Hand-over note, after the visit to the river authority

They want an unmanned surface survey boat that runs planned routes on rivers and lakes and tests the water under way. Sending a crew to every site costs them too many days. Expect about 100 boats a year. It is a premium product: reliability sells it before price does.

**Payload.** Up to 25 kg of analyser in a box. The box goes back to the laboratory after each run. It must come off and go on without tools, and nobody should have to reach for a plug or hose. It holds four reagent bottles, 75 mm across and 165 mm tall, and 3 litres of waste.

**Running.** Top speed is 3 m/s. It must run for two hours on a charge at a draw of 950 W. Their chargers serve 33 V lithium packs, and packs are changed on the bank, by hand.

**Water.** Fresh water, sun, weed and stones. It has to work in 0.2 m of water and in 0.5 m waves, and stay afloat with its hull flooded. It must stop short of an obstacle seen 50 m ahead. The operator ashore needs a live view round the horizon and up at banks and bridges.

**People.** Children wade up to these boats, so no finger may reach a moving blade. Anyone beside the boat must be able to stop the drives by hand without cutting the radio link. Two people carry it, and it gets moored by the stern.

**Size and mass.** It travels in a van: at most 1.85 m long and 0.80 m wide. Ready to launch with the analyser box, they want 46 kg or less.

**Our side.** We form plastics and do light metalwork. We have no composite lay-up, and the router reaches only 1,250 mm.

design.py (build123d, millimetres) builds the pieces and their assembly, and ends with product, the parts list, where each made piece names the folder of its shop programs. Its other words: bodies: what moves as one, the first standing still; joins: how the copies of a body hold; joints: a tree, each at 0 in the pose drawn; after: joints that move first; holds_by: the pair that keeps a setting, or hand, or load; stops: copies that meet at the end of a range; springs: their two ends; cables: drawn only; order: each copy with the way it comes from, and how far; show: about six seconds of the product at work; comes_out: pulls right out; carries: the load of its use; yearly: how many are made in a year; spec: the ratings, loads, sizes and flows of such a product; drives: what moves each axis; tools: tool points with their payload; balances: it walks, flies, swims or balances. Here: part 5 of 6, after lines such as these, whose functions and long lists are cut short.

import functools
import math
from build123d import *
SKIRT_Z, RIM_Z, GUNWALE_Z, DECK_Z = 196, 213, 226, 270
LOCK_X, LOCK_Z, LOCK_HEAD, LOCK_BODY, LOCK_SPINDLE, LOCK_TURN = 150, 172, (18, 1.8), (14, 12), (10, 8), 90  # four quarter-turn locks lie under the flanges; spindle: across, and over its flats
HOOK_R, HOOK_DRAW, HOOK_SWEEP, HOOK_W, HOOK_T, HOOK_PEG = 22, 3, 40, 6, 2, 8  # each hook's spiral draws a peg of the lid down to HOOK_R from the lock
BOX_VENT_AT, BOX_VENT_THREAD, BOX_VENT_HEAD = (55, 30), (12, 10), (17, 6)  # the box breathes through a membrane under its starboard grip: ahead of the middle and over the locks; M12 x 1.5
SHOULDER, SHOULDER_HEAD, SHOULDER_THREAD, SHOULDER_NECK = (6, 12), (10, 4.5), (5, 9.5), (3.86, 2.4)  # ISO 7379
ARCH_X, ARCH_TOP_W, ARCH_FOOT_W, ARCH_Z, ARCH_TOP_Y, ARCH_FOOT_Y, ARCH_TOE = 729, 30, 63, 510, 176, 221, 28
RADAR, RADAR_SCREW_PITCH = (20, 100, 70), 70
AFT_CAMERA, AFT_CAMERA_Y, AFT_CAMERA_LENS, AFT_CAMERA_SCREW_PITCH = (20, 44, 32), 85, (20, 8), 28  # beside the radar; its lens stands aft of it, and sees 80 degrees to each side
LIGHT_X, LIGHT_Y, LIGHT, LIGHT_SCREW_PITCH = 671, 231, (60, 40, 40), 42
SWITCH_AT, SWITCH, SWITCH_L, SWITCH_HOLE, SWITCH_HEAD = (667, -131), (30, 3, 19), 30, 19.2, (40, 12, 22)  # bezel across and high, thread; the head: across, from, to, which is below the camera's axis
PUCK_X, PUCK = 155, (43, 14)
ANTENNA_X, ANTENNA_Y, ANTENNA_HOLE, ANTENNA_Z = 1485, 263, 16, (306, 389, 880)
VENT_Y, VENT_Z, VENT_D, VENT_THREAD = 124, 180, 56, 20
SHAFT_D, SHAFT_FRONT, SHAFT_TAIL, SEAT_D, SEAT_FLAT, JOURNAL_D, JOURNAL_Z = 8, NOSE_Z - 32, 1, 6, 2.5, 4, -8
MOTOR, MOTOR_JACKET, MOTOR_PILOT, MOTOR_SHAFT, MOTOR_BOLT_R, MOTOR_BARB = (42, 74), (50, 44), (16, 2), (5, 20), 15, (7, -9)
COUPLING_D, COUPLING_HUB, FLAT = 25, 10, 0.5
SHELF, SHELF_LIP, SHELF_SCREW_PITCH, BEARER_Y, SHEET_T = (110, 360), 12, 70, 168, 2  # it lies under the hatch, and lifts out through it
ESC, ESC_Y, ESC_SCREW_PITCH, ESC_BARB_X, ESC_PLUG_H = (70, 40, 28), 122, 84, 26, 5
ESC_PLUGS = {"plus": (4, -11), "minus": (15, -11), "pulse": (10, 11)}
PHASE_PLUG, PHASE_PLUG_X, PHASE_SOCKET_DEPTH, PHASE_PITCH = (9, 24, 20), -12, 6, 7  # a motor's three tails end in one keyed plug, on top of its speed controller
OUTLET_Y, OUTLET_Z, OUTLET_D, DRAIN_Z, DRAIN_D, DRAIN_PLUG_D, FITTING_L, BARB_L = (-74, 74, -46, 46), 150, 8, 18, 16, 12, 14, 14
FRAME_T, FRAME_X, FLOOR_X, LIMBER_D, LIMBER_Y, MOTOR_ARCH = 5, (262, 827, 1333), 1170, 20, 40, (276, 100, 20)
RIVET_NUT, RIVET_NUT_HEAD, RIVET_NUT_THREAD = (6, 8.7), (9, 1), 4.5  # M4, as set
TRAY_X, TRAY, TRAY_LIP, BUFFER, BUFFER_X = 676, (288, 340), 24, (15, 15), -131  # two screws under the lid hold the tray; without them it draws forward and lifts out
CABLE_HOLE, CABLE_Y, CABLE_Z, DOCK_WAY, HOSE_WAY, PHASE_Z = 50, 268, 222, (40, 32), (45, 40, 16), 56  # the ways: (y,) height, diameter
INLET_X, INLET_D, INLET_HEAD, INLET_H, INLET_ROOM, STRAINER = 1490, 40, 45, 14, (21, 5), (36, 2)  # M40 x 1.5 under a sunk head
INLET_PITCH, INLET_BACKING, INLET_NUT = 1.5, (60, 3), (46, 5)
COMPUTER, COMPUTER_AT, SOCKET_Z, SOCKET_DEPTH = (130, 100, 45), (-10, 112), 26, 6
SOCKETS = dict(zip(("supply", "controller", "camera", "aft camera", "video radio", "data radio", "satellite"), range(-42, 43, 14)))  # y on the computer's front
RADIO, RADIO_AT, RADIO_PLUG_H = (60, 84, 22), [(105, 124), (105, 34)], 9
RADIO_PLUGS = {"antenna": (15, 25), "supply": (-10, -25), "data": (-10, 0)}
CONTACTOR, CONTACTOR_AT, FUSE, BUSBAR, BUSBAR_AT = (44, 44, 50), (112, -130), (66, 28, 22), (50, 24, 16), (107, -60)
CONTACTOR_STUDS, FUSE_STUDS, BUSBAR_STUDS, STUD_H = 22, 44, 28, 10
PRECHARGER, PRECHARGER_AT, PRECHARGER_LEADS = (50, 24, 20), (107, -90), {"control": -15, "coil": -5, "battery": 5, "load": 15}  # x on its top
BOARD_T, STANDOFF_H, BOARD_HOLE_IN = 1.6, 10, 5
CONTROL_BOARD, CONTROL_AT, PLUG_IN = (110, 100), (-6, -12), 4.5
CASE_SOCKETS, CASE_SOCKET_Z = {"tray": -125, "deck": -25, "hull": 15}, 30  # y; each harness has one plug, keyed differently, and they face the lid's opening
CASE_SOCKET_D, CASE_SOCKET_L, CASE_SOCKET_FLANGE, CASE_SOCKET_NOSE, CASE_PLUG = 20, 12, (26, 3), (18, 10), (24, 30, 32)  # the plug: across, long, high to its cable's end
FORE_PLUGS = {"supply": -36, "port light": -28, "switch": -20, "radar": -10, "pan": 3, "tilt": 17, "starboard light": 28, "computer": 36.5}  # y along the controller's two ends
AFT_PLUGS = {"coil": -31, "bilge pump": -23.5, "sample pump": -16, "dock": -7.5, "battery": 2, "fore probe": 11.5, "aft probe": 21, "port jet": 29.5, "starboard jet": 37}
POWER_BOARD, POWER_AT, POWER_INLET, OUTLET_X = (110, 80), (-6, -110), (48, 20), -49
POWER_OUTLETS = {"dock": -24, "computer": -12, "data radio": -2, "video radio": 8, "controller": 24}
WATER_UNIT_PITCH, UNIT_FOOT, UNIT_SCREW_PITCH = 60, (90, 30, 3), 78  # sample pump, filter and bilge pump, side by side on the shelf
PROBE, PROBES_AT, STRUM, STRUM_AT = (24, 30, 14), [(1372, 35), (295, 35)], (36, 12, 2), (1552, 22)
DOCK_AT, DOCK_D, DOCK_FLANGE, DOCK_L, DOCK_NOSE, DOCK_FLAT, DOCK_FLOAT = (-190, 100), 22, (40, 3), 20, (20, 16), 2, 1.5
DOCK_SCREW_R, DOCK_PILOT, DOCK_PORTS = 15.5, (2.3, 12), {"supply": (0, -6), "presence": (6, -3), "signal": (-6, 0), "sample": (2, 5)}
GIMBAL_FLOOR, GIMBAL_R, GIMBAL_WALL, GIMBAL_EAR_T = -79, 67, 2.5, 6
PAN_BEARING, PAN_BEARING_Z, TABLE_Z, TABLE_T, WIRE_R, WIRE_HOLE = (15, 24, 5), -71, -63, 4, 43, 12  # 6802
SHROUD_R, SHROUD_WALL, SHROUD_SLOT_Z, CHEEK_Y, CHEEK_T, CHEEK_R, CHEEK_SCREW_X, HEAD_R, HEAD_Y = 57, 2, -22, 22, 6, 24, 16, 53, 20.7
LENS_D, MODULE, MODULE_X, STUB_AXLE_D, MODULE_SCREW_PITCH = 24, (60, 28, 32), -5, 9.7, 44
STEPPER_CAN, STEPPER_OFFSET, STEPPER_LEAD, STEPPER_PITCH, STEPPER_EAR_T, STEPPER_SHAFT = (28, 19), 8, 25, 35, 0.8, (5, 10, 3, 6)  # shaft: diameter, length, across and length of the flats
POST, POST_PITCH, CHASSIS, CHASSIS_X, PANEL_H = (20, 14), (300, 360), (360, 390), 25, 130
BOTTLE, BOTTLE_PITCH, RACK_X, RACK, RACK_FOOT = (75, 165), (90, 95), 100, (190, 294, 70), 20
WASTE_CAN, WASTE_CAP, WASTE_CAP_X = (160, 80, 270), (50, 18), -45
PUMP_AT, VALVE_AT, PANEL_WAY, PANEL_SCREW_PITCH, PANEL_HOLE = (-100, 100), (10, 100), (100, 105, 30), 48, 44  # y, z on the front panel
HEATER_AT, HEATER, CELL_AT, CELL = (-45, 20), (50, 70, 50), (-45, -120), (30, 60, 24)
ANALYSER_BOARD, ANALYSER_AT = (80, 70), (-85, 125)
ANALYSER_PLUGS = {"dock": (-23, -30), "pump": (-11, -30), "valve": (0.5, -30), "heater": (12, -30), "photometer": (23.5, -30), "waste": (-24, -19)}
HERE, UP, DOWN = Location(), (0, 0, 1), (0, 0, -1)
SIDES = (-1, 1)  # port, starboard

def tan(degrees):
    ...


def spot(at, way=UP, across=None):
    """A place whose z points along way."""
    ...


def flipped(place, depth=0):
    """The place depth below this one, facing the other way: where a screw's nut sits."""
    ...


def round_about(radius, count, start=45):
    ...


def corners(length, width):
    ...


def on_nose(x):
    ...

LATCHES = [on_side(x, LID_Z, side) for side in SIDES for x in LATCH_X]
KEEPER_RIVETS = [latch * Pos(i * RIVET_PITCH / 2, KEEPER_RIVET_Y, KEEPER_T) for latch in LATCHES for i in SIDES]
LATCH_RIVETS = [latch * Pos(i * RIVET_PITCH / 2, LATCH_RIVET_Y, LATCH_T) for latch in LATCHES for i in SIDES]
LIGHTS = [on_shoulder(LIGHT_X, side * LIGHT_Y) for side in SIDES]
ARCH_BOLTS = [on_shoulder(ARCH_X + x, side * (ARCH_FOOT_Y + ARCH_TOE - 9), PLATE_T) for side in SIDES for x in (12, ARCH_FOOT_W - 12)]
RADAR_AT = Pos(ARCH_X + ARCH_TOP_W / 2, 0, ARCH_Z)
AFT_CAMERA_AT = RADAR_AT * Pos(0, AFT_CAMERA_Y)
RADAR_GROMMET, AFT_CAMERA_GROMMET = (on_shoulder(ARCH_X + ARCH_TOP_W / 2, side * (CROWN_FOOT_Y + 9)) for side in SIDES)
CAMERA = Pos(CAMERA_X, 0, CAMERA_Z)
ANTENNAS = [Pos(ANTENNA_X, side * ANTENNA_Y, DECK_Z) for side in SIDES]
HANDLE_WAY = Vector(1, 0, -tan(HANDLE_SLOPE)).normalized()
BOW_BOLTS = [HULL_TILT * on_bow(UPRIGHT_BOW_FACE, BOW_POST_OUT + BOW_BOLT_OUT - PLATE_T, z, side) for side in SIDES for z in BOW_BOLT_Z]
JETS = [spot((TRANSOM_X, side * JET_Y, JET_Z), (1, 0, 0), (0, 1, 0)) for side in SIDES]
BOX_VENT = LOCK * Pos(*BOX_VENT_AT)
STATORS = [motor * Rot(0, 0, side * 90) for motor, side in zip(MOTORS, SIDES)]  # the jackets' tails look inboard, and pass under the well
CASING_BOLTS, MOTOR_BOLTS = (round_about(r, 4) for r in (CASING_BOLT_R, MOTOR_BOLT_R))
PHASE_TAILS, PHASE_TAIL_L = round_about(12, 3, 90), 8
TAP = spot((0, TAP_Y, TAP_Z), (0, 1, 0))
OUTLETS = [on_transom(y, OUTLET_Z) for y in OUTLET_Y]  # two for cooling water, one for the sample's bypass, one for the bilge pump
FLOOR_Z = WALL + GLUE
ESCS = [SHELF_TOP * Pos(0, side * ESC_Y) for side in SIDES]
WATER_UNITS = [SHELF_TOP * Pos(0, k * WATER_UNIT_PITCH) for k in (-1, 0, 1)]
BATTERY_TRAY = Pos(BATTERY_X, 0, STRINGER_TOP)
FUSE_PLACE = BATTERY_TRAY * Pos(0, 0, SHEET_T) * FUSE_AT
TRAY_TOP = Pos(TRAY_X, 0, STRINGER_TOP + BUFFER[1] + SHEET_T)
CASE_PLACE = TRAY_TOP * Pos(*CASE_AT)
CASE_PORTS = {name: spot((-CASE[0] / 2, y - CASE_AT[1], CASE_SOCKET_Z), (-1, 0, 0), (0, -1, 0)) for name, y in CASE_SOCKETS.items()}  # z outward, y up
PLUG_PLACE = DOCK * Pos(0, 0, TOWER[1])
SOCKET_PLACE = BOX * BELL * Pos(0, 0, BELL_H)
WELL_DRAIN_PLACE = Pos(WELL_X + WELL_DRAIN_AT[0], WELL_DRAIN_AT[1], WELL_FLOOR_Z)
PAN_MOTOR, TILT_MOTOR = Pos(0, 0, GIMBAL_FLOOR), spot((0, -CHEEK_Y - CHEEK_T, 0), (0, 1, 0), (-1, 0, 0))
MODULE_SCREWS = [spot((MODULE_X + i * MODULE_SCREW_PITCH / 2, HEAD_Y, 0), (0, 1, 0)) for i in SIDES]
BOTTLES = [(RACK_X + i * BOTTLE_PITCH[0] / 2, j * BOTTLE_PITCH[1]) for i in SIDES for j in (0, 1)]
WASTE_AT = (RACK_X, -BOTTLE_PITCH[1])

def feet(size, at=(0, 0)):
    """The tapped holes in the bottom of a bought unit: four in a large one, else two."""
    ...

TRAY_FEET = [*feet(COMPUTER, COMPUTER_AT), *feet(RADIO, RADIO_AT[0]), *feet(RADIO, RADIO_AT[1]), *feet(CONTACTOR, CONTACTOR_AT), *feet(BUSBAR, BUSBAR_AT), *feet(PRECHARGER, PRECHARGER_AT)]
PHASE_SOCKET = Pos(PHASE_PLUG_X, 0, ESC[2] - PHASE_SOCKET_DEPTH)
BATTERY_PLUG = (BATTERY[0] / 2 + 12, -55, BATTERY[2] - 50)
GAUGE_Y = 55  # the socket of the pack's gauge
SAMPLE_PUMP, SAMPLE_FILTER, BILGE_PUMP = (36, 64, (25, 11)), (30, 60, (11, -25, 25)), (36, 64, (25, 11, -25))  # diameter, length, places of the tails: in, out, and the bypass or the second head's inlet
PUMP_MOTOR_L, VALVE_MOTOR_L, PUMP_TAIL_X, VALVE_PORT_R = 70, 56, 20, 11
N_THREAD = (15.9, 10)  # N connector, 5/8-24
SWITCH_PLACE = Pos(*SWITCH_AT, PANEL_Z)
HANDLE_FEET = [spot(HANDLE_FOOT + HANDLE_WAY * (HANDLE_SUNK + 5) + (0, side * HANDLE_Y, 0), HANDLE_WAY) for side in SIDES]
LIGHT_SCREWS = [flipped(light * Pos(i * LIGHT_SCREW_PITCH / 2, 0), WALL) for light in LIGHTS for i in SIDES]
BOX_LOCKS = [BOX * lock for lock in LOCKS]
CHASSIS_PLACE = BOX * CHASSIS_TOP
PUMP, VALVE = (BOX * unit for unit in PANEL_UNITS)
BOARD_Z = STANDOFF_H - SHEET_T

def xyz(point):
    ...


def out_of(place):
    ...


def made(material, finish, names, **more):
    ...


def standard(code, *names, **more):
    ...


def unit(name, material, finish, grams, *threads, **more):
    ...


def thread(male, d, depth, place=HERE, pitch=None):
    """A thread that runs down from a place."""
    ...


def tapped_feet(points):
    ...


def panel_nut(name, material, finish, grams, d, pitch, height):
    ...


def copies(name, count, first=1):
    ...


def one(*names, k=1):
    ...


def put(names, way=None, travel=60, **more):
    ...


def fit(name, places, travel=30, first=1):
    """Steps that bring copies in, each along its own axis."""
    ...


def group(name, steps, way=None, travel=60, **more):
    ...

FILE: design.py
def bolted(name, bolts, travel=12):
    inner = [flipped(bolt) for bolt in bolts]
    return [*fit(f"{name} screw", bolts), *fit(f"{name} washer", inner, travel + 2), *fit(f"{name} nut", inner, travel)]


AFT, AHEAD, PORT, STARBOARD = (1, 0, 0), (-1, 0, 0), (0, -1, 0), (0, 1, 0)
JET_NAMES = {1: "port", 2: "starboard"}
BOW_NUTS = [flipped(bolt) for bolt in BOW_BOLTS]


def jet_steps(k):
    a, b, side = 2 * k - 1, 2 * k, JET_NAMES[k]
    shaft = [put(one("Jet shaft", k=k)), put(one("Shaft circlip", k=a), AHEAD), *(put(one("Jet bearing inner", "Jet bearing outer", k=j), AHEAD) for j in (a, b)), put(one("Shaft circlip", k=b), AHEAD)]
    cartridge = [put(one("Bearing housing", k=k)), *(put(one("Lip seal", k=j), AFT) for j in (a, b)), put(one("Housing O-ring", k=k), AFT), *group(f"{side} shaft", shaft, AHEAD, 220),
                 put(one("Bore circlip", k=k), AHEAD), put(one("Shaft hub", k=k), AHEAD), put(one("Set screw", k=b), UP)]
    motor = [put(one("Motor mount", k=k)), put(one("Motor stator", "Motor rotor", k=k), AHEAD), put(copies("Motor screw", 4, 4 * k - 3), AFT, 80), put(one("Motor hub", k=k), AFT, 80),
             put(one("Set screw", k=a), UP), put(one("Spider", k=k), AFT, 80)]
    jet = [put(one("Jet body", k=k)), put(one("Hose tail", k=k), UP), *group(f"{side} cartridge", cartridge, AHEAD, 220), put(one("Impeller", k=k), AFT), put(one("Impeller nut", k=k), AFT),
           *group(f"{side} motor", motor, AHEAD, 80), put(copies("Mount screw", 2, a), UP)]
    return group(f"{side} jet", jet, UP, 260)


def stator_steps(k):
    return group(f"{JET_NAMES[k]} stator", [put(one("Jet stator", k=k)), put(one("Tail bush", k=k), AHEAD)], AFT)


def turning_parts(k):
    return [*one("Jet shaft", "Impeller", "Impeller nut", "Motor rotor", "Motor hub", "Spider", "Shaft hub", k=k), *(copy for name in ("Jet bearing inner", "Shaft circlip", "Set screw") for copy in copies(name, 2, 2 * k - 1))]


CASE_STEPS = [put(one("Case frame")), put(copies("Case socket", 3), AHEAD), put(copies("Case socket nut", 3), AFT, 20), put(one("Case gasket"), UP)]
TRAY_STEPS = [
    put(one("Electronics tray")), put(copies("Tray standoff", 8), DOWN), put(copies("Case nut", 8), DOWN), put(copies("Tray pin", 2), AFT), put(copies("Pin screw", 2), AHEAD, 20),
    put(one("Computer", "Data radio", "Video radio", "Contactor", "Minus busbar", "Precharger"), UP), put(copies("Tray screw", len(TRAY_FEET)), DOWN),
    put(one("Heat block"), UP), put(one("Gap filler"), in_place="poured"), put(one("Controller board", "Power board"), UP), put(copies("Board screw", 8), UP),
    *group("case", CASE_STEPS, UP), put(one("Case lid"), UP), put(copies("Case screw", 8), UP, 70)]
TRAY_WAY = [[-16, 0, 0], [0, 0, 64], [-276, 0, 0], [0, 0, 260]]  # off its pins, over the bow's foam, forward under the lid's opening, and out
BATTERY_TRAY_STEPS = [put(one("Battery tray")), put(one("Main fuse"), UP), put(copies("Fuse screw", 2), DOWN)]
SHELF_STEPS = [
    put(one("Controller shelf")), put(copies("Shelf nut", 10), DOWN), put(copies("Speed controller", 2) + one("Sample pump", "Sample filter", "Bilge pump"), UP), put(copies("Shelf screw", 10), UP)]
AFT_DECK_STEPS = [
    put(one("Aft deck")), put(one("Hatch ring"), DOWN, 90), put(one("Well"), DOWN, 90), put(one("Dock tower", "Well drain"), UP, 230), put(one("Well drain nut"), DOWN),
    put(copies("Clamp socket", 4), DOWN, 200), put(copies("Clamp pad", 4), UP),
    put(copies("Handle pad", 2), DOWN, 90), put(copies("Handle", 2), xyz(-HANDLE_WAY)), *fit("Handle screw", HANDLE_FEET), put(copies("Antenna base", 2), UP), put(copies("Antenna backing", 2), DOWN, 90), put(copies("Antenna nut", 2), DOWN, 90)]
HEAD_STEPS = [put(one("Camera head")), put(one("Camera module"), AFT, 110), put(copies("Module screw", 2), STARBOARD)]
TURNTABLE_STEPS = [
    put(one("Turntable")), put(one("Stepper", "Stepper shaft", k=2), PORT), put(copies("Stepper screw", 2, 3), PORT), *group("head", HEAD_STEPS, STARBOARD, 90),
    *group("cheek", [put(one("Gimbal cheek")), put(one("Tilt bush"), PORT)], STARBOARD), put(copies("Cheek screw", 2), DOWN), put(one("Gimbal shroud"), UP, 130), put(copies("Shroud screw", 2), DOWN)]
GIMBAL_STEPS = [
    put(one("Gimbal cup")), put(one("Pan bearing inner", "Pan bearing outer"), UP), put(one("Stepper", "Stepper shaft"), DOWN), put(copies("Stepper screw", 2), DOWN), *group("turntable", TURNTABLE_STEPS, UP)]
FOREDECK_STEPS = [
    put(one("Foredeck")), put(copies("Handle backing", 2), path=[[-20, 0, 0], [0, 0, -200]]),
    put(one("Nose panel", "Camera panel"), UP, 90), *group("seat", [put(one("Lid seat")), put(one("Deck beam"), DOWN, 90)], DOWN, 200), put(one("Seat bead"), in_place="poured"), put(one("Lid seal"), UP, 90),
    *(put(one("Latch base", "Latch hasp", k=k), out_of(latch)) for k, latch in enumerate(LATCHES, 1)), *fit("Latch rivet", LATCH_RIVETS),
    *fit("Satellite antenna", [on_nose(PUCK_X)]), *fit("Satellite antenna nut", [flipped(on_nose(PUCK_X))]), put(one("Deck switch"), UP), put(one("Switch nut"), DOWN),
    put(one("Port light", "Red lens", "Port light plug"), out_of(LIGHTS[0])), put(one("Starboard light", "Green lens", "Starboard light plug"), out_of(LIGHTS[1])), *fit("Light screw", LIGHT_SCREWS),
    *fit("Grommet", [RADAR_GROMMET, AFT_CAMERA_GROMMET]), put(one("Dome gasket"), UP), put(one("Dome"), UP), put(one("Dome collar"), UP, 110), *group("gimbal", GIMBAL_STEPS, DOWN, 290), put(copies("Collar screw", 4), DOWN),
    *group("arch", [put(one("Arch")), put(one("Radar", "Aft camera"), UP), put(copies("Radar screw", 2) + copies("Aft camera screw", 2), DOWN)], UP, 130), *bolted("Arch", ARCH_BOLTS)]
LID_STEPS = [put(one("Battery lid")), put(one("Lid panel"), UP), put(one("Fore lid rib", "Aft lid rib"), DOWN, 90), *fit("Latch keeper", LATCHES), *fit("Keeper rivet", KEEPER_RIVETS)]
CHASSIS_STEPS = [
    put(one("Chassis")), put(copies("Chassis standoff", 4), DOWN), put(copies("Rack nut", 4), DOWN), put(one("Panel grommet"), AHEAD), put(one("Pump housing", "Pump rotor"), AHEAD, 90), put(one("Injection valve"), AHEAD, 90),
    put(copies("Panel screw", 8), AFT), put(one("Heated coil", "Photometer", "Analyser board"), UP, 140), put(copies("Unit screw", 4), DOWN), put(copies("Analyser board screw", 4), UP),
    put(one("Bottle rack"), UP, 140), put(copies("Rack screw", 4), UP)]
BOX_LID_STEPS = [put(one("Box lid")), put(copies("Lid lug", 4), DOWN, 90)]
INSIDE_LOCKS = [flipped(lock) for lock in BOX_LOCKS]
LOCK_STEPS = [*(put(one("Lock body", "Lock spindle", k=k), out_of(lock), 30) for k, lock in enumerate(BOX_LOCKS, 1)), *(step for name in ("Lock nut", "Lock hook", "Hook circlip") for step in fit(name, INSIDE_LOCKS))]
OPEN_HOOKS = {copy: xyz(4 * HOOK_T * Plane(lock).z_dir) for copy, lock in zip(copies("Lock hook", 4), INSIDE_LOCKS)}
BOX_STEPS = [
    put(one("Box tub")), *LOCK_STEPS, *fit("Box vent", [BOX_VENT], 60), *fit("Box vent nut", [flipped(BOX_VENT)]),
    put(one("Dock bell"), UP, 230), put(one("Dock socket"), UP, 230), put(copies("Socket screw", 4), UP), put(copies("Chassis post", 4), UP, 230), *group("chassis", CHASSIS_STEPS, UP, 230),
    put(copies("Chassis screw", 4), UP), put(copies("Bottle", 4) + one("Waste can"), UP, 230), put(one("Box seal"), UP), *group("box lid", BOX_LID_STEPS, UP, 140, aside=OPEN_HOOKS)]
PUMP_ROTOR = one("Pump rotor")
BOX_PARTS = [
    *one("Box tub", "Box seal", "Box vent", "Box vent nut", "Dock bell", "Dock socket", "Chassis", "Panel grommet", "Pump housing", "Injection valve", "Heated coil", "Photometer", "Analyser board", "Bottle rack", "Waste can"),
    *copies("Panel screw", 8),
    *(copy for name in ("Bottle", "Socket screw", "Lock body", "Lock nut", "Chassis post", "Chassis screw", "Unit screw", "Chassis standoff", "Analyser board screw", "Rack nut", "Rack screw") for copy in copies(name, 4))]

ORANGE, GREY, BLACK, STEEL, BARE = "#f7941d plastic", "#6a6b6f plastic", "black plastic", "stainless steel", "aluminium"
MOTOR_NAME = "brushless inrunner motor 42 x 74, 33 V 800 W, 220 rpm/V, water jacket"
STEPPER_NAME = "unipolar stepper motor 12 V 1.5 W with 1:64 gearbox, 28 mm"
PUMP_NAME = "peristaltic pump with gear motor 24 V 6 W, 60 rpm"
LATCH_NAME = "butterfly latch 40 mm, stainless"
LOCK_NAME = "quarter-turn lock M14x1, slotted, sealed IP65, with a detent and a stop at both ends, stainless"
ANTENNA_NAME = "glass-fibre rod antenna 570 mm, N plug"
RED_LIGHT, GREEN_LIGHT = (f"LED side light {colour} 12 V 1 W, IP67" for colour in ("red", "green"))


def cable(d, finish, *way):
    """A run through corner points, with bends of 3.5 diameters. A body's name among the points holds for those after it."""
    body, stops = "boat", []
    for item in way:
        if isinstance(item, str):
            body = item
        else:
            stops.append((body, Vector(item)))
    headings = [(b - a).normalized() for (_, a), (_, b) in zip(stops, stops[1:])]
    through = [(*stops[0], headings[0])]
    for (body, corner), before, after in zip(stops[1:], headings, headings[1:]):
        reach = 3.5 * d * tan(before.get_angle(after) / 2)
        through += [(body, corner - before * reach, before), (body, corner + after * reach, after)] if reach > 1 else [(body, corner, after)]
    return {"d": d, "finish": finish, "through": [[body, xyz(point), xyz(heading)] for body, point, heading in (*through, (*stops[-1], headings[-1]))]}


def twin(d, *way):
    """Supply and return, side by side."""
    return [cable(d, finish, *(item if isinstance(item, str) else Vector(item) + Vector(1, 1, 1) * (0.36 * d * side) for item in way)) for finish, side in ((PLUS, -1), (MINUS, 1))]


def at(place, *point):
    return (place * Pos(*point)).position


def rise(point, z):
    """A lead that leaves a point upright."""
    return [point, (point.X, point.Y, z)]


def arch(a, b, z):
    return [*rise(a, z), *rise(b, z)[::-1]]


def studs(place, size, pitch):
    return [at(place, side * pitch / 2, 0, size[2] + STUD_H) for side in SIDES]


def pole(name):
    """The socket of a lead's harness, and the lead's place in it."""
    harness = next(key for key, names in HARNESSES.items() if name in names)
    names = HARNESSES[harness]
    return CASE_PLACE * CASE_PORTS[harness], *round_about(5, len(names), 0)[names.index(name)]


def to_socket(name):
    port, u, v = pole(name)
    return [at(port, u, v, -CASE_SOCKET_L - back) for back in (11, 0)]


def from_case(name, z):
    """Up out of a harness's plug."""
    port, u, v = pole(name)
    return rise(at(port, u, CASE_PLUG[2], CASE_SOCKET_FLANGE[1] + CASE_PLUG[1] - CASE_SOCKET_NOSE[0] / 2 + v), z)


def from_controller(name):
    """Out of a plug at one end of the controller; from the aft end, up and forward over the board."""
    end, y = (-1, FORE_PLUGS[name]) if name in FORE_PLUGS else (1, AFT_PLUGS[name])
    plug = at(TRAY_TOP, CONTROL_AT[0] + end * (CONTROL_BOARD[0] / 2 - PLUG_IN), CONTROL_AT[1] + y, BOARD_Z + BOARD_T + 2)
    return [plug, *rise(plug + (end * 11, 0, 0), IN_CASE)[:1 + (end > 0)]]


def from_computer(name, z):
    socket = at(TRAY_TOP, COMPUTER_AT[0] - COMPUTER[0] / 2 + SOCKET_DEPTH, COMPUTER_AT[1] + SOCKETS[name], SOCKET_Z)
    return [socket, *rise(socket - (30, 0, 0), z)]


def power_pad(x, y):
    return at(TRAY_TOP, POWER_AT[0] + x, POWER_AT[1] + y, BOARD_Z + BOARD_T)


def from_outlet(name):
    return rise(power_pad(OUTLET_X, POWER_OUTLETS[name]), IN_CASE)


def radio_plug(k, name):
    return at(TRAY_TOP * Pos(*RADIO_AT[k]), *RADIO_PLUGS[name], RADIO[2] + RADIO_PLUG_H)


def precharger_lead(name):
    return at(TRAY_TOP * Pos(*PRECHARGER_AT), PRECHARGER_LEADS[name], 0, PRECHARGER[2])


def past_the_well(side, x0, x1, out=0, up=0):
    return [(x, side * (CABLE_Y + out), CABLE_Z + up) for x in (x0, x1)]


def under_hatch(side, x0, x1, out, up, end):
    """Along one side of the well, across ahead of the hatch, and aft and down to a point: the shelf stays free to lift."""
    return [*past_the_well(side, x0, x1, out, up), (x1, end.Y, CABLE_Z + up), *rise(end, CABLE_Z + up)[::-1]]


def controller_plug(k, name):
    return at(ESCS[k], *ESC_PLUGS[name], ESC[2] + ESC_PLUG_H)


def to_starboard(name, z):
    """The hull's harness runs round the tray's starboard edge, and leaves the tray free to draw."""
    plug, top = from_case(name, z)
    return [plug, top, (plug.X, BESIDE_TRAY, z)]


def under_tray(name, z):
    way = to_starboard(name, z)
    return [*way, (way[0].X, BESIDE_TRAY, UNDER_TRAY)]


def service_loop(side, out, z):
    """Slack with which a cable follows the tray out of the lid's opening."""
    return [(LOOP_X - out, side * y, z) for y in (BESIDE_TRAY - out, CABLE_Y + out)]


def to_pump(k, name, up):
    end = at(WATER_UNITS[k], -SAMPLE_PUMP[1] / 2, 0, UNIT_FOOT[2] + SAMPLE_PUMP[0] / 2)
    return twin(2, *to_starboard(name, 240 + up), *under_hatch(1, 770, CROSSING_X, -12, up, end - (32, 0, 0)), end)


def to_probe(k, z):
    return rise(Vector(*PROBES_AT[k], FLOOR_Z + PROBE[2]), z)[::-1]


def from_below(place, depth=0):
    return [at(place, 0, 0, -depth - 40), at(place, 0, 0, -depth)]


def up_the_tower(name, z):
    return rise(at(PLUG_PLACE, *DOCK_PORTS[name], -DOCK_L), z)[::-1]


def to_dock(name, up):
    """Under the tray, through the mid frame, round a loop of slack under the well, and up the tower into the plug."""
    way, y, z = under_tray(f"dock {name}", 236), DOCK_AT[1] + DOCK_PORTS[name][1], DOCK_WAY[0] + up
    return [*way, (way[0].X, y, UNDER_TRAY), (way[0].X, y, z), (855, y, z), (890, y + 50, z), (980, y + 50, z), (980, y, z), *up_the_tower(name, z)]


def round_the_hub(x):
    """Up through the cup's floor, in a loose half turn under the turntable."""
    z = (GIMBAL_FLOOR + GIMBAL_WALL + TABLE_Z) / 2
    half = [at(CAMERA, x + 22, -54, z), at(CAMERA, x + 52, -27, z)]
    return [at(CAMERA, x, -WIRE_R, -130), at(CAMERA, x, -WIRE_R, z), *half, "turntable", *(Vector(p.X, -p.Y, p.Z) for p in half[::-1]), at(CAMERA, x, WIRE_R, z)]


PLUS, MINUS, LEAD, COAX, HOSE = "red rubber", "black rubber", "grey rubber", "black rubber", "white rubber"
POLES = [at(BATTERY_TRAY, BATTERY_PLUG[0], BATTERY_PLUG[1] + side * 9, BATTERY_PLUG[2] + SHEET_T) for side in SIDES]
FUSE_ENDS, CONTACTOR_ENDS, BUSBAR_ENDS = studs(FUSE_PLACE, FUSE, FUSE_STUDS), studs(TRAY_TOP * Pos(*CONTACTOR_AT), CONTACTOR, CONTACTOR_STUDS), studs(TRAY_TOP * Pos(*BUSBAR_AT), BUSBAR, BUSBAR_STUDS)
GAUGE = at(BATTERY_TRAY, BATTERY_PLUG[0], GAUGE_Y, BATTERY_PLUG[2] + SHEET_T)
COIL = at(TRAY_TOP, CONTACTOR_AT[0] - CONTACTOR[0] / 2, CONTACTOR_AT[1], 15)
IN_CASE, BESIDE_TRAY, UNDER_TRAY, LOOP_X, CROSSING_X = TRAY_TOP.position.Z + CASE_SOCKET_Z, TRAY[1] / 2 + 25, 105, 610, 1375
HARNESSES = {"tray": ["plus", "minus", "coil", "computer", "computer supply", "data radio supply", "video radio supply"],
             "deck": ["port light", "starboard light", "switch", "radar", "pan", "tilt"],
             "hull": ["dock supply", "dock presence", "dock signal", "sample pump", "bilge pump", "port jet", "starboard jet", "fore probe", "aft probe", "battery"]}
PAIRS = ("port light", "starboard light", "switch", "pan", "tilt", "coil", "sample pump", "bilge pump")
CASE_WIRES = [
    *(cable(2.5, finish, *rise(power_pad(POWER_INLET[0], POWER_INLET[1] + 2 * side), IN_CASE + 6), *to_socket(name)) for finish, name, side in ((PLUS, "plus", -1), (MINUS, "minus", 1))),
    *twin(2, *from_outlet("controller"), *rise(from_controller("supply")[1], IN_CASE)[::-1], from_controller("supply")[0]),
    *(core for name in ("computer", "data radio", "video radio", "dock") for core in twin(2, *from_outlet(name), *to_socket(f"{name} supply"))),
    cable(1.5, LEAD, *from_outlet("dock"), *to_socket("dock presence")), cable(2, LEAD, *from_controller("dock"), *to_socket("dock signal")),
    *(core for name in PAIRS for core in twin(2, *from_controller(name), *to_socket(name))),
    *(cable(2, LEAD, *from_controller(name), *to_socket(name)) for name in (*FORE_PLUGS, *AFT_PLUGS) if name not in (*PAIRS, "supply", "dock"))]
SUPPLY_CABLES = [
    cable(8, PLUS, POLES[0], POLES[0] + (32, 0, 0), POLES[0] + (32, -60, 12), *rise(FUSE_ENDS[1], POLES[0].Z + 12)[::-1]),
    cable(8, MINUS, POLES[1], POLES[1] + (40, 0, 0), *rise(BUSBAR_ENDS[0], 250)[::-1]),
    cable(8, PLUS, *arch(FUSE_ENDS[0], CONTACTOR_ENDS[0], 292)),
    *(cable(3, finish, *from_case(name, z), *rise(end - (3, 0, 0), z)[::-1]) for finish, name, end, z in ((PLUS, "plus", CONTACTOR_ENDS[0], 240), (MINUS, "minus", BUSBAR_ENDS[1], 234))),
    *(cable(6, finish, *rise(end + (3 * side, 0, 0), 262 + 7 * side), *service_loop(-1, out, 262 + 7 * side), *under_hatch(-1, 780, CROSSING_X + out, out, 7 * side, controller_plug(k, name)))
      for k, side in enumerate(SIDES) for finish, name, end, out in ((PLUS, "plus", CONTACTOR_ENDS[1], -7), (MINUS, "minus", BUSBAR_ENDS[1], 7))),
    *twin(2, *from_case("computer supply", 230), *from_computer("supply", 230)[::-1]),
    *(core for k, name in enumerate(("data radio", "video radio")) for core in twin(2, *from_case(f"{name} supply", 230), *rise(radio_plug(k, "supply"), 230)[::-1])),
    *twin(2.5, *to_dock("supply", 0))]
SIGNAL_CABLES = [
    cable(3, LEAD, *from_case("computer", 245), *from_computer("controller", 245)[::-1]),
    *(cable(4, LEAD, *from_computer(name, 222), *rise(radio_plug(k, "data"), 222)[::-1]) for k, name in enumerate(("data radio", "video radio"))),
    cable(3, COAX, *from_computer("satellite", 260), (300, 120, 260), *from_below(on_nose(PUCK_X), 14)),
    cable(4, COAX, *rise(radio_plug(0, "antenna"), 252), *service_loop(1, 8, 252), *past_the_well(1, 790, ANTENNA_X - 40, 8, 12), *rise(at(ANTENNAS[1], 0, 0, -14), CABLE_Z + 12)[::-1]),
    cable(4, COAX, *rise(radio_plug(1, "antenna"), 258), *service_loop(1, -2, 258), *past_the_well(1, 800, 1390, -2, 18), (1390, -ANTENNA_Y, CABLE_Z + 18), *rise(at(ANTENNAS[0], 0, 0, -14), CABLE_Z + 18)[::-1]),
    *(cable(3, LEAD, *to_starboard(f"{side} jet", 240), *under_hatch(1, 780, CROSSING_X + 6 * k, 6 * k, -6, controller_plug(k - 1, "pulse"))) for k, side in JET_NAMES.items()),
    cable(3, LEAD, *to_starboard("aft probe", 236), *past_the_well(1, 775, PROBES_AT[0][0], 0, -12), *to_probe(0, CABLE_Z - 12)),
    cable(3, LEAD, *under_tray("fore probe", 240), (540, PROBES_AT[1][1], UNDER_TRAY), *to_probe(1, UNDER_TRAY)),
    cable(3, LEAD, *from_case("battery", GAUGE.Z), GAUGE + (24, 0, 0), GAUGE),
    *twin(2, *from_case("coil", 230), *rise(precharger_lead("control"), 230)[::-1]), *twin(2, *arch(precharger_lead("coil"), COIL - (12, 0, 0), 222), COIL),
    *(cable(2, PLUS, *arch(precharger_lead(name), stud + (0, 3, 0), 236)) for name, stud in zip(("battery", "load"), CONTACTOR_ENDS)),
    *to_pump(0, "sample pump", -6), *to_pump(2, "bilge pump", 4),
    cable(1.5, LEAD, *to_dock("presence", 8)), cable(3, LEAD, *to_dock("signal", -8))]
DECK_CABLES = [
    *(core for k, side in JET_NAMES.items() for core in twin(2, *from_case(f"{side} light", 290), *from_below(LIGHTS[k - 1]))),
    *twin(2, *from_case("switch", 300), *from_below(SWITCH_PLACE, SWITCH_L)),
    cable(3, COAX, *from_case("radar", 280), at(RADAR_GROMMET, 0, 0, -60), at(RADAR_GROMMET, 0, 0, 12), at(RADAR_AT, 0, 4 - ARCH_TOP_Y, -12), at(RADAR_AT, 0, 0, -12), RADAR_AT.position),
    cable(3, LEAD, *from_computer("aft camera", 270), at(AFT_CAMERA_GROMMET, 0, 0, -60), at(AFT_CAMERA_GROMMET, 0, 0, 12), at(RADAR_AT, 0, ARCH_TOP_Y - 4, -12), at(AFT_CAMERA_AT, 0, 0, -12), AFT_CAMERA_AT.position),
    *twin(2, *from_case("pan", 280), *(at(CAMERA * PAN_MOTOR, x, y - STEPPER_LEAD, z) for x, y, z in ((-30, -12, -40), (-30, -12, -10), (0, -12, -10), (0, 0, -10)))),
    *twin(2, *from_case("tilt", 270), *round_the_hub(1.5), *(at(CAMERA, x, y, -52) for x, y in ((1.5, WIRE_R), (40, 28), (40, -28), (0, -CHEEK_Y - CHEEK_T - 10))), at(CAMERA * TILT_MOTOR, 0, -STEPPER_LEAD, -10)),
    cable(2.5, LEAD, *from_computer("camera", 260), *round_the_hub(-2), at(CAMERA, 0, WIRE_R, 0), "camera", at(CAMERA, 0, MODULE[1] / 2, 0))]


def to_outlet(k, z):
    """Behind the shelf, from the height z into an outlet's tail."""
    end = at(OUTLETS[k], 0, 0, -FITTING_L - BARB_L)
    return [*rise(end - (25, 0, 0), z)[::-1], end]


def jet_lines(k, side):
    """Three phases, and the cooling water's way from the tap through controller and motor to the transom."""
    esc, motor, lines = ESCS[k], STATORS[k], []
    for j, (x, y) in enumerate(PHASE_TAILS):
        root, way = at(motor, x, y, -MOTOR[1] - PHASE_TAIL_L), Vector(FRAME_X[2] + 45, side * (3 + 5 * j), PHASE_Z)
        plug, turn = at(esc * PHASE_SOCKET, 0, side * PHASE_PITCH * (j - 1), PHASE_PLUG[2]), root.X - 20 - 6 * (2 - j)
        lines.append(cable(4, (PLUS, "yellow rubber", MINUS)[j], *arch(plug, way, 203), (turn, way.Y, way.Z), (turn, root.Y, root.Z), root))
    barbs = [at(esc, i * ESC_BARB_X, 0, ESC[2] + BARB_L) for i in SIDES]
    low, high = (at(motor, i * side * MOTOR_BARB[0], MOTOR_JACKET[0] / 2 - 1 + BARB_L, MOTOR_BARB[1]) for i in SIDES)
    return [*lines, cable(6, HOSE, *arch(at(JETS[k] * TAP, 0, 0, 4 + BARB_L), barbs[1], 208)), cable(6, HOSE, *arch(barbs[0], low - (0, side * 38, 0), 208), low),
            cable(6, HOSE, high, *rise(high - (0, side * 24, 0), 105), *to_outlet(k, 105))]


def tails(k):
    d, _, places = (SAMPLE_PUMP, SAMPLE_FILTER, BILGE_PUMP)[k]
    return [at(WATER_UNITS[k], x, 0, UNIT_FOOT[2] + d - 1 + BARB_L) for x in places]


def through_floor_frame(side):
    return [(FLOOR_X + aft, side * HOSE_WAY[0], HOSE_WAY[1]) for aft in (40, -40)]


WATER_HOSES = [  # the sample pump flushes the filter and sends the rest overboard; the analyser sips the filtrate, whose hose lies in bights of slack under the well
    cable(6, HOSE, *rise(Vector(INLET_X, 0, INLET_H + 4 + BARB_L), 100), (1545, -30, 100), (1545, -30, 220), *rise(tails(0)[0], 220)[::-1]),
    cable(6, HOSE, *arch(tails(0)[1], tails(1)[0], 220)), cable(6, HOSE, *rise(tails(1)[2], 212), *to_outlet(2, 212)),
    cable(6, HOSE, *rise(tails(1)[1], 212), (1395, 0, 212), (1395, 0, 30), (1300, 0, 30), *through_floor_frame(1), *((x, y, HOSE_WAY[1]) for x, y in ((1070, 130), (1000, 30), (897, 30))),
          *up_the_tower("sample", HOSE_WAY[1])),
    cable(6, HOSE, *rise(tails(2)[2], 222), (1403, -10, 222), (1403, -10, 30), (1300, -10, 30), *through_floor_frame(-1), *rise(at(WELL_DRAIN_PLACE, 0, 0, -FITTING_L - BARB_L), 28)[::-1]),
    cable(6, HOSE, *arch(Vector(*STRUM_AT, FLOOR_Z + STRUM[1] + BARB_L), tails(2)[0], 220)), cable(6, HOSE, *rise(tails(2)[1], 230), *to_outlet(3, 230))]

def analyser_lines():
    floor = CHASSIS_PLACE.position.Z

    def from_valve(k):
        x, y = round_about(VALVE_PORT_R, 6, 0)[k]
        return [at(VALVE, x, y, 36), *rise(at(VALVE, x, y, 55 + 8 * (y < -1)), floor + 205)]

    def tail_of(size, place, side):
        return at(CHASSIS_PLACE, place[0], place[1] + side * (size[1] / 2 - 15), size[2] + 10)

    def from_board(name, z):
        return rise(at(CHASSIS_PLACE * Pos(*ANALYSER_AT), *ANALYSER_PLUGS[name], BOARD_Z + BOARD_T), floor + z)

    pump, caps = [at(PUMP, i * PUMP_TAIL_X, 19 + BARB_L, 18) for i in SIDES], [at(CHASSIS_PLACE, x, y, BOTTLE[1]) for x, y in BOTTLES]
    port, dock = at(CHASSIS_PLACE, CHASSIS_X - CHASSIS[0] / 2, *PANEL_WAY[:2]), {name: at(SOCKET_PLACE, x, y, DOCK_L) for name, (x, y) in DOCK_PORTS.items()}
    heater, cell = at(CHASSIS_PLACE, HEATER_AT[0] - 10, HEATER_AT[1] + HEATER[1] / 2, 35), at(CHASSIS_PLACE, CELL_AT[0], CELL_AT[1] + CELL[1] / 2, 14)
    waste = at(CHASSIS_PLACE * Pos(*WASTE_AT), WASTE_CAP_X - 8, 0, WASTE_CAN[2] + WASTE_CAP[1])
    tubes = [[*from_valve(k), *rise(end, floor + 205)[::-1]] for k, end in zip((0, 5, 1, 4, 2, 3), (pump[0], dock["sample"], caps[0], caps[2], caps[1], caps[3]))]
    tubes += [arch(pump[1], tail_of(HEATER, HEATER_AT, 1), floor + 150), arch(tail_of(HEATER, HEATER_AT, -1), tail_of(CELL, CELL_AT, 1), floor + 90),
              arch(tail_of(CELL, CELL_AT, -1), waste - (0, 8, 0), waste.Z + 25)]
    supply, signal = ([*rise(dock[name], port.Z + up), port + (-10, 0, up), port + (25, 0, up), *from_board("dock", PANEL_WAY[1] + up)[::-1]] for name, up in (("supply", -4), ("signal", 4)))
    pairs = [supply, [*from_board("pump", 120), *rise(at(PUMP, 0, 0, -PUMP_MOTOR_L - 16), floor + 120)[::-1], at(PUMP, 0, 0, -PUMP_MOTOR_L)],
             [*from_board("heater", 35), heater + (0, 16, 0), heater], [*from_board("waste", waste.Z + 15 - floor), *rise(waste + (0, 8, 0), waste.Z + 15)[::-1]],
             [*from_board("photometer", 45), at(CHASSIS_PLACE, -80, 62, 45), at(CHASSIS_PLACE, -80, -40, 30), cell + (0, 20, 0), cell]]
    sheathed = [signal, [*from_board("valve", 80), *(at(VALVE, 0, 0, -VALVE_MOTOR_L - out) for out in (18, 0))]]
    return [*(cable(5, HOSE, "box", *way) for way in tubes), *(core for way in pairs for core in twin(2, "box", *way)), *(cable(3, LEAD, "box", *way) for way in sheathed)]


CABLES = [*CASE_WIRES, *SUPPLY_CABLES, *SIGNAL_CABLES, *DECK_CABLES, *jet_lines(0, -1), *jet_lines(1, 1), *WATER_HOSES, *analyser_lines()]

product = {
    "name": "Uncrewed water-survey boat",
    "yearly": 100,
    "pieces": {
        **made("ASA", ORANGE, ["Hull", "Transom", "Foredeck", "Aft deck", "Well", "Battery lid", "Lid seat"]),
        **made("ASA", "white plastic", ["Fore frame", "Mid frame", "Floor frame", "Aft frame", "Fore keelson", "Aft keelson", "Transom knee", "Fore lid rib", "Aft lid rib", "Deck beam", "Inlet backing"]),
        **made("ASA", GREY, ["Lid panel", "Camera panel", "Nose panel", "Hatch", "Dome collar"]),
        **made("ABS", "#242426 plastic", ["Box tub", "Box lid"]),
        **made("ABS", BLACK, ["Chassis post"]),
        **made("foam", "white foam", ["Bow foam", "Well foam", "Stern foam"]),
        **made("foam", "black foam", ["Hatch gasket", "Dome gasket", "Case gasket"]),
        **made("ASA", BLACK, ["Hatch rim", "Bow grip"]),
        **made("PA12", BLACK, ["Gimbal cup", "Turntable", "Gimbal cheek", "Gimbal shroud", "Camera head", "Handle pad", "Handle backing", "Lid lug", "Clamp pad", "Dock tower", "Dock bell", "Case frame"]),
        **made("aluminium A356", "black anodised aluminium", ["Jet body"]),
        **made("aluminium 6061-T6", "black anodised aluminium", ["Jet stator", "Nozzle"]),
        **made("aluminium 6061-T6", "black paint", ["Bow rail", "Stern rail"]),
        **made("aluminium 6061-T6", "anodised aluminium", ["Impeller", "Bearing housing", "Motor mount", "Tray pin"]),
        **made("aluminium 6063-T6", BARE, ["Stringer", "Bearer", "Heat block"]),
        **made("aluminium 5052-H32", BARE, ["Battery tray", "Electronics tray", "Case lid", "Controller shelf", "Chassis", "Bottle rack", "Hatch ring", "Antenna backing"]),
        **made("aluminium 5052-H32", "black paint", ["Arch"]),
        **made("aluminium 5052-H32", "black anodised aluminium", ["Grate"]),
        **made("zinc", "zinc", ["Anode"]),
        **made("stainless steel 316", STEEL, ["Jet shaft", "Intake sleeve", "Sample inlet", "Strainer", "Box clamp", "Clamp socket", "Lock hook", "Bow backing", "Port bow post", "Starboard bow post", "Port stern post", "Starboard stern post"]),
        **made("stainless steel 304", "black paint", ["Handle"]),
        **made("stainless steel 304", STEEL, ["Clamp spring"]),
        **made("FR4", "green", ["Controller board", "Power board", "Analyser board"]),

        **standard("ISO10642 M3x6", "Strainer screw"), **standard("ISO10642 M3x8", "Grate screw"), **standard("ISO10642 M3x12", "Module screw"), **standard("ISO10642 M4x8", "Intake screw"),
        **standard("ISO4762 M4x10", "Motor screw"), **standard("ISO4762 M4x20", "Anode screw"), **standard("ISO4762 M4x60", "Case screw"),
        **standard("ISO4762 M5x16", "Mount screw"), **standard("ISO4762 M5x30", "Nozzle screw"), **standard("ISO4026 M4x8", "Set screw"),
        **standard("ISO7380 M3x6", "Board screw", "Analyser board screw"), **standard("ISO7380 M3x12", "Hatch screw"), **standard("ISO7380 M4x6", "Buffer screw"),
        **standard("ISO7380 M4x8", "Shelf screw", "Fuse screw", "Tray screw", "Pin screw", "Radar screw", "Aft camera screw", "Panel screw", "Unit screw", "Rack screw"),
        **standard("ISO7380 M4x10", "Light screw", "Chassis screw"), **standard("ISO7380 M4x12", "Battery tray screw", "Bearer screw"), **standard("ISO7380 M4x16", "Arch screw"),
        **standard("ISO7380 M5x12", "Rail screw"), **standard("ISO7380 M5x16", "Handle screw", "Bow screw"), **standard("ISO7380 M6x40", "Stern screw"),
        **standard("TAPPING 2.9x6.5", "Stepper screw"), **standard("TAPPING 2.9x9.5", "Socket screw"), **standard("TAPPING 2.9x13", "Cheek screw", "Shroud screw", "Plug screw"),
        **standard("TAPPING 2.9x19", "Collar screw"), **standard("TAPPING 4.2x25", "Grip screw"),
        **standard("ISO10511 M4", "Arch nut"), **standard("ISO7040 M5", "Bow nut"), **standard("ISO7040 M6", "Stern nut", "Impeller nut"),
        **standard("ISO7089 M4", "Arch washer", "Buffer washer", "Grip washer"), **standard("ISO7089 M6", "Stern washer"),
        **standard("CLINCH M4", "Shelf nut", "Case nut", "Rack nut"), **standard("STANDOFF M3x10", "Tray standoff", "Chassis standoff"),
        **standard("RIVET 3x4.2", "Keeper rivet"), **standard("RIVET 3x4.7", "Latch rivet"),
        **{f"Jet bearing {half}": unit("sealed ball bearing 608-2RS, 8 x 22 x 7, stainless", "stainless steel 420", STEEL, grams) for half, grams in (("inner", 3.5), ("outer", 8.5))},
        **{f"Pan bearing {half}": unit("sealed ball bearing 6802-2RS, 15 x 24 x 5, stainless", "stainless steel 420", STEEL, grams) for half, grams in (("inner", 2.5), ("outer", 4.5))},
        **standard("ORING 22x2", "Housing O-ring", material="rubber NBR", finish="black rubber"),
        **{name: unit("shaft circlip DIN 471 8 x 0.8, groove 7.6 x 0.9", "stainless spring steel 301", STEEL, 0.2, flexible=True) for name in ("Shaft circlip", "Hook circlip")},
        "Bore circlip": unit("bore circlip DIN 472 22 x 1, groove 23 x 1.1", "stainless spring steel 301", STEEL, 1.1, flexible=True),
        "Lip seal": unit("rotary shaft seal 8 x 16 x 7, type A, nbr", "rubber NBR", "black rubber", 2.5),
        "Clamp screw": unit("shoulder screw 6 x 12, M5, ISO 7379, stainless", "stainless steel 316", STEEL, 6.4, thread(True, SHOULDER_THREAD[0], SHOULDER_THREAD[1] - SHOULDER_NECK[1], Pos(0, 0, -SHOULDER_NECK[1]))),
        "Lock body": unit(LOCK_NAME, "stainless steel 316", STEEL, 9, thread(True, *LOCK_BODY, pitch=1)),
        "Lock spindle": unit(LOCK_NAME, "stainless steel 316", STEEL, 10),
        "Lock nut": panel_nut("thin panel nut M14x1, hexagon 17, 2.5 thick, brass", "brass", "nickel", 2, LOCK_BODY[0], 1, 2.5),
        "Inlet nut": panel_nut("hex lock nut M40x1.5, 46 across flats, 5 high, stainless", "stainless steel 316", STEEL, 22, INLET_D, INLET_PITCH, INLET_NUT[1]),
        "Case socket": unit("keyed circular panel socket M20x1.5, 26 poles 5 A, IP67", "PA6-GF30", BLACK, 14, thread(True, CASE_SOCKET_D, CASE_SOCKET_L, pitch=1.5),
                            thread(True, *CASE_SOCKET_NOSE, Pos(0, 0, CASE_SOCKET_FLANGE[1] + CASE_SOCKET_NOSE[1]), 1)),
        "Case socket nut": panel_nut("thin panel nut M20x1.5, hexagon 24, 3 thick, brass", "brass", "nickel", 4.5, CASE_SOCKET_D, 1.5, 3),
        "Case plug": unit("keyed circular cable plug, angled, 26 poles 5 A, IP67", "PA6-GF30", BLACK, 22, thread(False, CASE_SOCKET_NOSE[0], CASE_SOCKET_NOSE[1] + 1, flipped(HERE), 1)),
        "Phase plug": unit("keyed motor plug, 3 poles 60 A", "PA6", "yellow plastic", 8),
        "Tray grommet": unit("flanged rubber bush 8 x 12 x 7, flange 17", "rubber EPDM", "black rubber", 1.2),
        "Tail bush": unit("flanged plain bush 4 x 5.5 x 6, flange 9.5, plastic", "acetal (POM)", "dark grey plastic", 0.2),
        "Tilt bush": unit("flanged plain bush 16 x 18 x 7, flange 24, plastic", "acetal (POM)", "dark grey plastic", 0.8),
        "Hose tail": unit("hose barb fitting M5, hose 4 mm, straight, stainless", "stainless steel 316", STEEL, 3.2, thread(True, 5, 3.7, Pos(0, 0, -0.8))),
        "Rivet nut": unit("blind rivet nut M4, flat head, sheet 0.5-3, stainless", "stainless steel 304", STEEL, 1.4, thread(False, 4, RIVET_NUT_THREAD, Pos(0, 0, RIVET_NUT_THREAD - RIVET_NUT[1]))),
        "Buffer": unit("rubber buffer mount 15 x 15 M4, stud 10 mm and tapped hole", "zinc steel", "black", 7.6, thread(True, 4, 10), thread(False, 4, 4, Pos(0, 0, BUFFER[1]))),
        "Grommet": unit("sealing grommet IP67 for an 8 mm hole, 3 mm panel, 3 mm cable", "rubber EPDM", "black rubber", 0.4),
        "Panel grommet": unit("rubber grommet for a 30 mm hole, 30 x 24, 2 mm panel", "rubber EPDM", "black rubber", 3.4),
        "Drain socket": unit("through-hull drain socket M16x1.5, tapped M12x1.5", "brass", "nickel", 16, thread(True, DRAIN_D, FITTING_L, pitch=1.5), thread(False, DRAIN_PLUG_D, FITTING_L + 2, Pos(0, 0, 2), 1.5)),
        "Drain nut": panel_nut("thin panel nut M16x1.5, hexagon 19, 2.8 thick, brass", "brass", "nickel", 2.5, DRAIN_D, 1.5, 2.8),
        "Drain plug": unit("drain plug M12x1.5 with wing and captive seal", "PA6", BLACK, 3, thread(True, DRAIN_PLUG_D, FITTING_L, pitch=1.5)),
        "Outlet": unit("through-hull water outlet M8x1, hose 4 mm, stainless", "stainless steel 316", STEEL, 8, thread(True, OUTLET_D, FITTING_L, pitch=1)),
        **{name: panel_nut("thin panel nut M8x1, hexagon 13, 4 thick, brass", "brass", "nickel", 3, OUTLET_D, 1, 4) for name in ("Outlet nut", "Well drain nut")},
        "Vent": unit("mushroom vent 56 mm with membrane, M20x1.5", "PA6", "grey plastic", 30, thread(True, VENT_THREAD, 18, pitch=1.5)),
        "Vent nut": panel_nut("lock nut M20x1.5, nylon", "PA6", "grey plastic", 2, VENT_THREAD, 1.5, 6),
        "Box vent": unit("screw-in membrane vent M12x1.5, 4 l/min at 70 mbar, IP68", "PA6", BLACK, 2, thread(True, *BOX_VENT_THREAD, pitch=1.5)),
        "Box vent nut": panel_nut("thin panel nut M12x1.5, hexagon 15, 3 thick, brass", "brass", "nickel", 2, BOX_VENT_THREAD[0], 1.5, 3),
        "Well drain": unit("floor drain with strainer M8x1, hose 4 mm, stainless", "stainless steel 316", STEEL, 13, thread(True, OUTLET_D, FITTING_L, pitch=1)),
        "Strum": unit("bilge strainer foot 36 mm, hose 4 mm", "ABS", BLACK, 11),
        "Motor stator": unit(MOTOR_NAME, "aluminium", "blue anodised aluminium", 380, *(thread(False, 4, 7, Pos(x, y)) for x, y in MOTOR_BOLTS)),
        "Motor rotor": unit(MOTOR_NAME, "steel", "steel", 125),
        **{name: unit(f"jaw coupling hub 25 mm, bore {bore}", "aluminium", BARE, 13, thread(False, 4, (COUPLING_D - bore) / 2, spot((0, COUPLING_D / 2, -COUPLING_HUB / 2), STARBOARD)))
           for name, bore in (("Motor hub", MOTOR_SHAFT[0]), ("Shaft hub", SHAFT_D))},
        "Spider": unit("jaw coupling spider 25 mm, 98 Shore A", "TPU", "red plastic", 2.5),
        "Speed controller": unit("water-cooled reversing speed controller 12S 50 A", "aluminium", "black anodised aluminium", 150),
        "Bilge probe": unit("bilge water probe 5 V, potted", "ABS", BLACK, 15),
        "Sample pump": unit("diaphragm pump 12 V 5 W, 0.5 l/min", "PP", BLACK, 140),
        "Bilge pump": unit("twin-head diaphragm pump 12 V 8 W, 2 x 1.5 l/min, common outlet", "PP", BLACK, 170),
        "Sample filter": unit("cross-flow water filter 50 um: inlet, filtrate and bypass", "PP", "white plastic", 45),
        "Battery": unit("lithium-ion pack 33 V 70 Ah with protection board, thermistor and a charge gauge on CAN", "ABS", "dark grey plastic", 10850),
        "Battery strap": unit("webbing strap 25 mm with cam buckle", "fabric", "black fabric", 60, flexible=True),
        "Computer": unit("fanless industrial computer 12 V 18 W with satellite receiver, compass, 4G, CAN and two powered Ethernet ports", "aluminium", "black anodised aluminium", 650, *tapped_feet(feet(COMPUTER))),
        **{f"{kind} radio": unit(f"{kind.lower()} radio 12 V 5 W", "aluminium", BARE, 130, *tapped_feet(feet(RADIO))) for kind in ("Data", "Video")},
        "Contactor": unit("sealed DC contactor 100 A, coil 12 V 3 W", "PA6-GF30", BLACK, 190, *tapped_feet(feet(CONTACTOR))),
        "Precharger": unit("potted precharge module for a contactor, 12 to 60 V, 10 ohm, fused, with a time-out; control 12 V 0.3 W", "PA6-GF30", BLACK, 40, *tapped_feet(feet(PRECHARGER))),
        "Main fuse": unit("bolt-down fuse 60 A 58 V in its holder", "PA6-GF30", BLACK, 55, *tapped_feet(feet(FUSE))),
        "Minus busbar": unit("busbar 100 A with two M6 studs", "PA6-GF30", BLACK, 40, *tapped_feet(feet(BUSBAR))),
        "Dock plug": unit("keyed blind-mate flange plug, 6 poles 10 A and one valved fluid port, IP68 mated and open", "PA6-GF30", BLACK, 35),
        "Dock socket": unit("keyed blind-mate flange socket with an insert that floats 1.5 mm, 6 poles 10 A and one valved fluid port, IP68", "PA6-GF30", BLACK, 35),
        "Antenna base": unit("N bulkhead socket with deck flange, M16x1", "brass", "chrome", 90, thread(True, ANTENNA_HOLE, 14, pitch=1), thread(True, *N_THREAD, flipped(Pos(0, 0, ANTENNA_Z[0] - DECK_Z)), 1.06)),
        "Antenna sleeve": unit(ANTENNA_NAME, "aluminium", "chrome", 55, thread(False, N_THREAD[0], N_THREAD[1] + 1, flipped(Pos(0, 0, ANTENNA_Z[0] - DECK_Z)), 1.06)),
        "Antenna rod": unit(ANTENNA_NAME, "glass fibre", "#9a9a9e plastic", 120),
        "Satellite antenna": unit("satellite and 4G puck antenna 43 mm, stud M12x1", "ABS", BLACK, 45, thread(True, 12, 14, pitch=1)),
        "Antenna nut": panel_nut("thin panel nut M16x1, hexagon 19, 2.5 thick, brass", "brass", "nickel", 2.3, ANTENNA_HOLE, 1, 2.5),
        "Satellite antenna nut": panel_nut("thin panel nut M12x1, hexagon 17, 4 thick, brass", "brass", "nickel", 4.5, 12, 1, 4),
        "Deck switch": unit("red latching stop button 40 mm for a 19 mm hole, turn to release, normally closed, 24 V 3 A, IP67", "PA6", "red plastic", 28, thread(True, SWITCH[2], 14, pitch=1)),
        "Switch nut": panel_nut("panel nut M19x1", "brass", "nickel", 3, SWITCH[2], 1, 3),
        **{f"{side} light": unit(name, "aluminium", "#c8c8cc paint", 85, *tapped_feet([(i * LIGHT_SCREW_PITCH / 2, 0) for i in SIDES])) for side, name in (("Port", RED_LIGHT), ("Starboard", GREEN_LIGHT))},
        "Red lens": unit(RED_LIGHT, "PC", "#e82030 plastic", 10), "Green lens": unit(GREEN_LIGHT, "PC", "#30b040 plastic", 10),
        "Port light plug": unit(RED_LIGHT, "PA6", BLACK, 0.4), "Starboard light plug": unit(GREEN_LIGHT, "PA6", BLACK, 0.4),
        "Radar": unit("millimetre-wave radar 12 V 2 W, 50 m, CAN, IP67", "PBT-GF30", "#85868a plastic", 130, *tapped_feet([(0, side * RADAR_SCREW_PITCH / 2) for side in SIDES])),
        "Aft camera": unit("fixed camera 12 V 2 W, 160 degrees wide, Ethernet, IP67", "aluminium", "black anodised aluminium", 70, *tapped_feet([(0, side * AFT_CAMERA_SCREW_PITCH / 2) for side in SIDES])),
        "Latch base": unit(LATCH_NAME, "stainless steel 304", STEEL, 12), "Latch hasp": unit(LATCH_NAME, "stainless steel 304", STEEL, 30),
        "Latch keeper": unit("keeper plate for a butterfly latch 40 mm", "stainless steel 304", STEEL, 10),
        "Dome": unit("camera dome 148 mm, smoked polycarbonate", "PC", "clear", 145),
        "Stepper": unit(STEPPER_NAME, "zinc steel", "zinc steel", 40), "Stepper shaft": unit(STEPPER_NAME, "steel", "steel", 2),
        "Camera module": unit("zoom camera block 12 V 3 W, Ethernet", "aluminium", "black anodised aluminium", 90, *(thread(False, 3, 7, screw * Pos(0, 0, MODULE[1] / 2 - HEAD_Y)) for screw in MODULE_SCREWS)),
        **{f"{side} fender": unit(f"hollow D fender profile 44 x 32, cut to length and mitred for {side.lower()}", "rubber EPDM", "black rubber", 1000) for side in ("Port", "Starboard")},
        **{name: unit("polyurethane marine adhesive sealant, from the cartridge", "TPU", "black rubber", grams) for name, grams in (("Bow bead", 85), ("Stern bead", 130), ("Post bed", 1))},
        **{f"{side} keel foam": unit(f"two-part closed-cell pouring foam, 32 g/l, for the {side.lower()} keel", "foam", "white foam", 65) for side in ("Port", "Starboard")},
        **{name: unit("structural adhesive, two-part methacrylate resin, from the cartridge", "resin", "white plastic", grams)
           for name, grams in (("Seat bead", 37), ("Transom bead", 40), ("Frame bead", 6), ("Tunnel bead", 2), ("Floor bead", 10))},
        "Gap filler": unit("two-part thermal gap filler, 3.5 W/mK, from the cartridge", "silicone", "blue rubber", 19),
        "Lid seal": unit("self-adhesive closed-cell foam sealing strip 3 thick", "foam", "black foam", 7),
        "Box seal": unit("self-adhesive closed-cell foam sealing strip 5 x 3", "foam", "black foam", 4),
        "Pump housing": unit(PUMP_NAME, "PA6", BLACK, 280, *tapped_feet(corners(PANEL_SCREW_PITCH, PANEL_SCREW_PITCH))), "Pump rotor": unit(PUMP_NAME, "acetal (POM)", "white plastic", 15),
        "Injection valve": unit("injection valve, five ways to a common port, with actuator 24 V 10 W, home sensor and position controller on CAN", "aluminium", BARE, 320, *tapped_feet(corners(PANEL_SCREW_PITCH, PANEL_SCREW_PITCH))),
        "Heated coil": unit("insulated reaction coil 24 V 40 W with thermostat and thermal fuse", "aluminium", BARE, 260, *tapped_feet(feet(HEATER))),
        "Photometer": unit("flow-through photometer cell 20 mm with LED and photodiode, 5 V", "acetal (POM)", BLACK, 60, *tapped_feet(feet(CELL))),
        "Bottle": unit("reagent bottle 500 ml with tube cap, filled", "HDPE", "white plastic", 550),
        "Waste can": unit("waste canister 3 l with tube cap, vent filter and float switch, empty", "HDPE", "white plastic", 250),
    },
    "bodies": {
        "boat": one("Hull"),
        **{f"{side} impeller": turning_parts(k) for k, side in JET_NAMES.items()},
        "turntable": [*one("Turntable", "Pan bearing inner", "Stepper shaft", "Gimbal cheek", "Tilt bush", "Gimbal shroud"), "Stepper-2", *copies("Stepper screw", 2, 3), *copies("Cheek screw", 2), *copies("Shroud screw", 2)],
        "camera": [*one("Camera head", "Camera module"), "Stepper shaft-2", *copies("Module screw", 2)],
        "lid": [*one("Battery lid", "Lid panel", "Fore lid rib", "Aft lid rib"), *copies("Latch keeper", 4), *copies("Keeper rivet", 8)],
        **{f"hasp {k}": one("Latch hasp", k=k) for k in range(1, 5)},
        **{f"clamp {k}": one("Box clamp", k=k) for k in range(1, 5)},
        "box": BOX_PARTS,
        "box lid": one("Box lid") + copies("Lid lug", 4),
        **{f"lock {k}": one("Lock spindle", "Lock hook", "Hook circlip", k=k) for k in range(1, 5)},
        "pump rotor": PUMP_ROTOR,
    },
    # The shells are bonded with a gap-filling methacrylate; its beads at the sides of the three forward frames and at the decks' butt corners, up to 3 thick, are not drawn
    # Screws without a lock nut go into metal with threadlocker; those that are wetted or pass through a shell go in with that sealant instead. Neither is drawn
    "joins": [
        *(["Hull-1", copy, "glue"] for copy in (*one("Transom bead", "Fore frame", "Mid frame", "Floor frame", "Fore keelson", "Aft keelson", "Bow bead", "Stern bead", "Port keel foam", "Starboard keel foam", "Sample inlet", "Inlet backing", "Strum"),
                                                *(copy for name in ("Tunnel bead", "Post bed", "Jet body", "Bow backing", "Bilge probe") for copy in copies(name, 2)))),
        *(["Transom bead-1", copy, "glue"] for copy in one("Transom") + copies("Transom knee", 2)),
        *([f"{keelson} keelson-1", f"{board} frame-1", "glue"] for keelson, board in (("Fore", "Fore"), ("Fore", "Mid"), ("Aft", "Mid"), ("Aft", "Floor"))),
        *([copy, board, "glue"] for copy in copies("Stringer", 2) for board in one("Fore frame", "Mid frame")),
        *([f"Bearer-{k}", board, "glue"] for k in (1, 2) for board in ("Aft frame-1", f"Transom knee-{k}")),
        *([copy, f"{board} frame-1", "glue"] for name, board in (("Bow", "Fore"), ("Well", "Mid"), ("Stern", "Aft")) for copy in copies(f"{name} foam", 2)),
        *([f"Stringer-{(k + 2) // 3}", f"Rivet nut-{k}", "crimp"] for k in range(1, 7)), *([f"Bearer-{(k + 1) // 2}", f"Rivet nut-{6 + k}", "crimp"] for k in range(1, 5)),
        *(["Transom-1", copy, "glue"] for copy in copies("Jet body", 2) + copies("Transom knee", 2)), *(["Stern bead-1", copy, "glue"] for copy in one("Transom", "Aft deck")),
        *(["Aft deck-1", copy, "glue"] for copy in (*one("Foredeck", "Well", "Hatch ring", "Hatch rim", "Hatch gasket", "Port fender", "Starboard fender"),
                                                    *copies("Clamp pad", 4), *copies("Handle pad", 2), *copies("Antenna backing", 2))),
        *(["Well-1", copy, "glue"] for copy in (*one("Dock tower", "Floor bead"), *copies("Frame bead", 2), *copies("Clamp socket", 4))),
        ["Frame bead-1", "Mid frame-1", "glue"], *(["Aft frame-1", copy, "glue"] for copy in ("Frame bead-2", *copies("Tunnel bead", 2))),
        *(["Floor bead-1", copy, "glue"] for copy in one("Floor frame", "Aft keelson")),
        *(["Case frame-1", copy, "glue"] for copy in one("Electronics tray", "Case gasket")), *(["Mid frame-1", copy, "press"] for copy in copies("Tray grommet", 2)),
        *(["Heat block-1", copy, "glue"] for copy in one("Electronics tray", "Gap filler")),
        *([f"Speed controller-{k}", f"Phase plug-{k}", "press"] for k in JET_NAMES),
        *([f"Handle pad-{k}", f"Handle-{k}", "glue"] for k in (1, 2)), *(["Foredeck-1", copy, "glue"] for copy in copies("Handle backing", 2)),
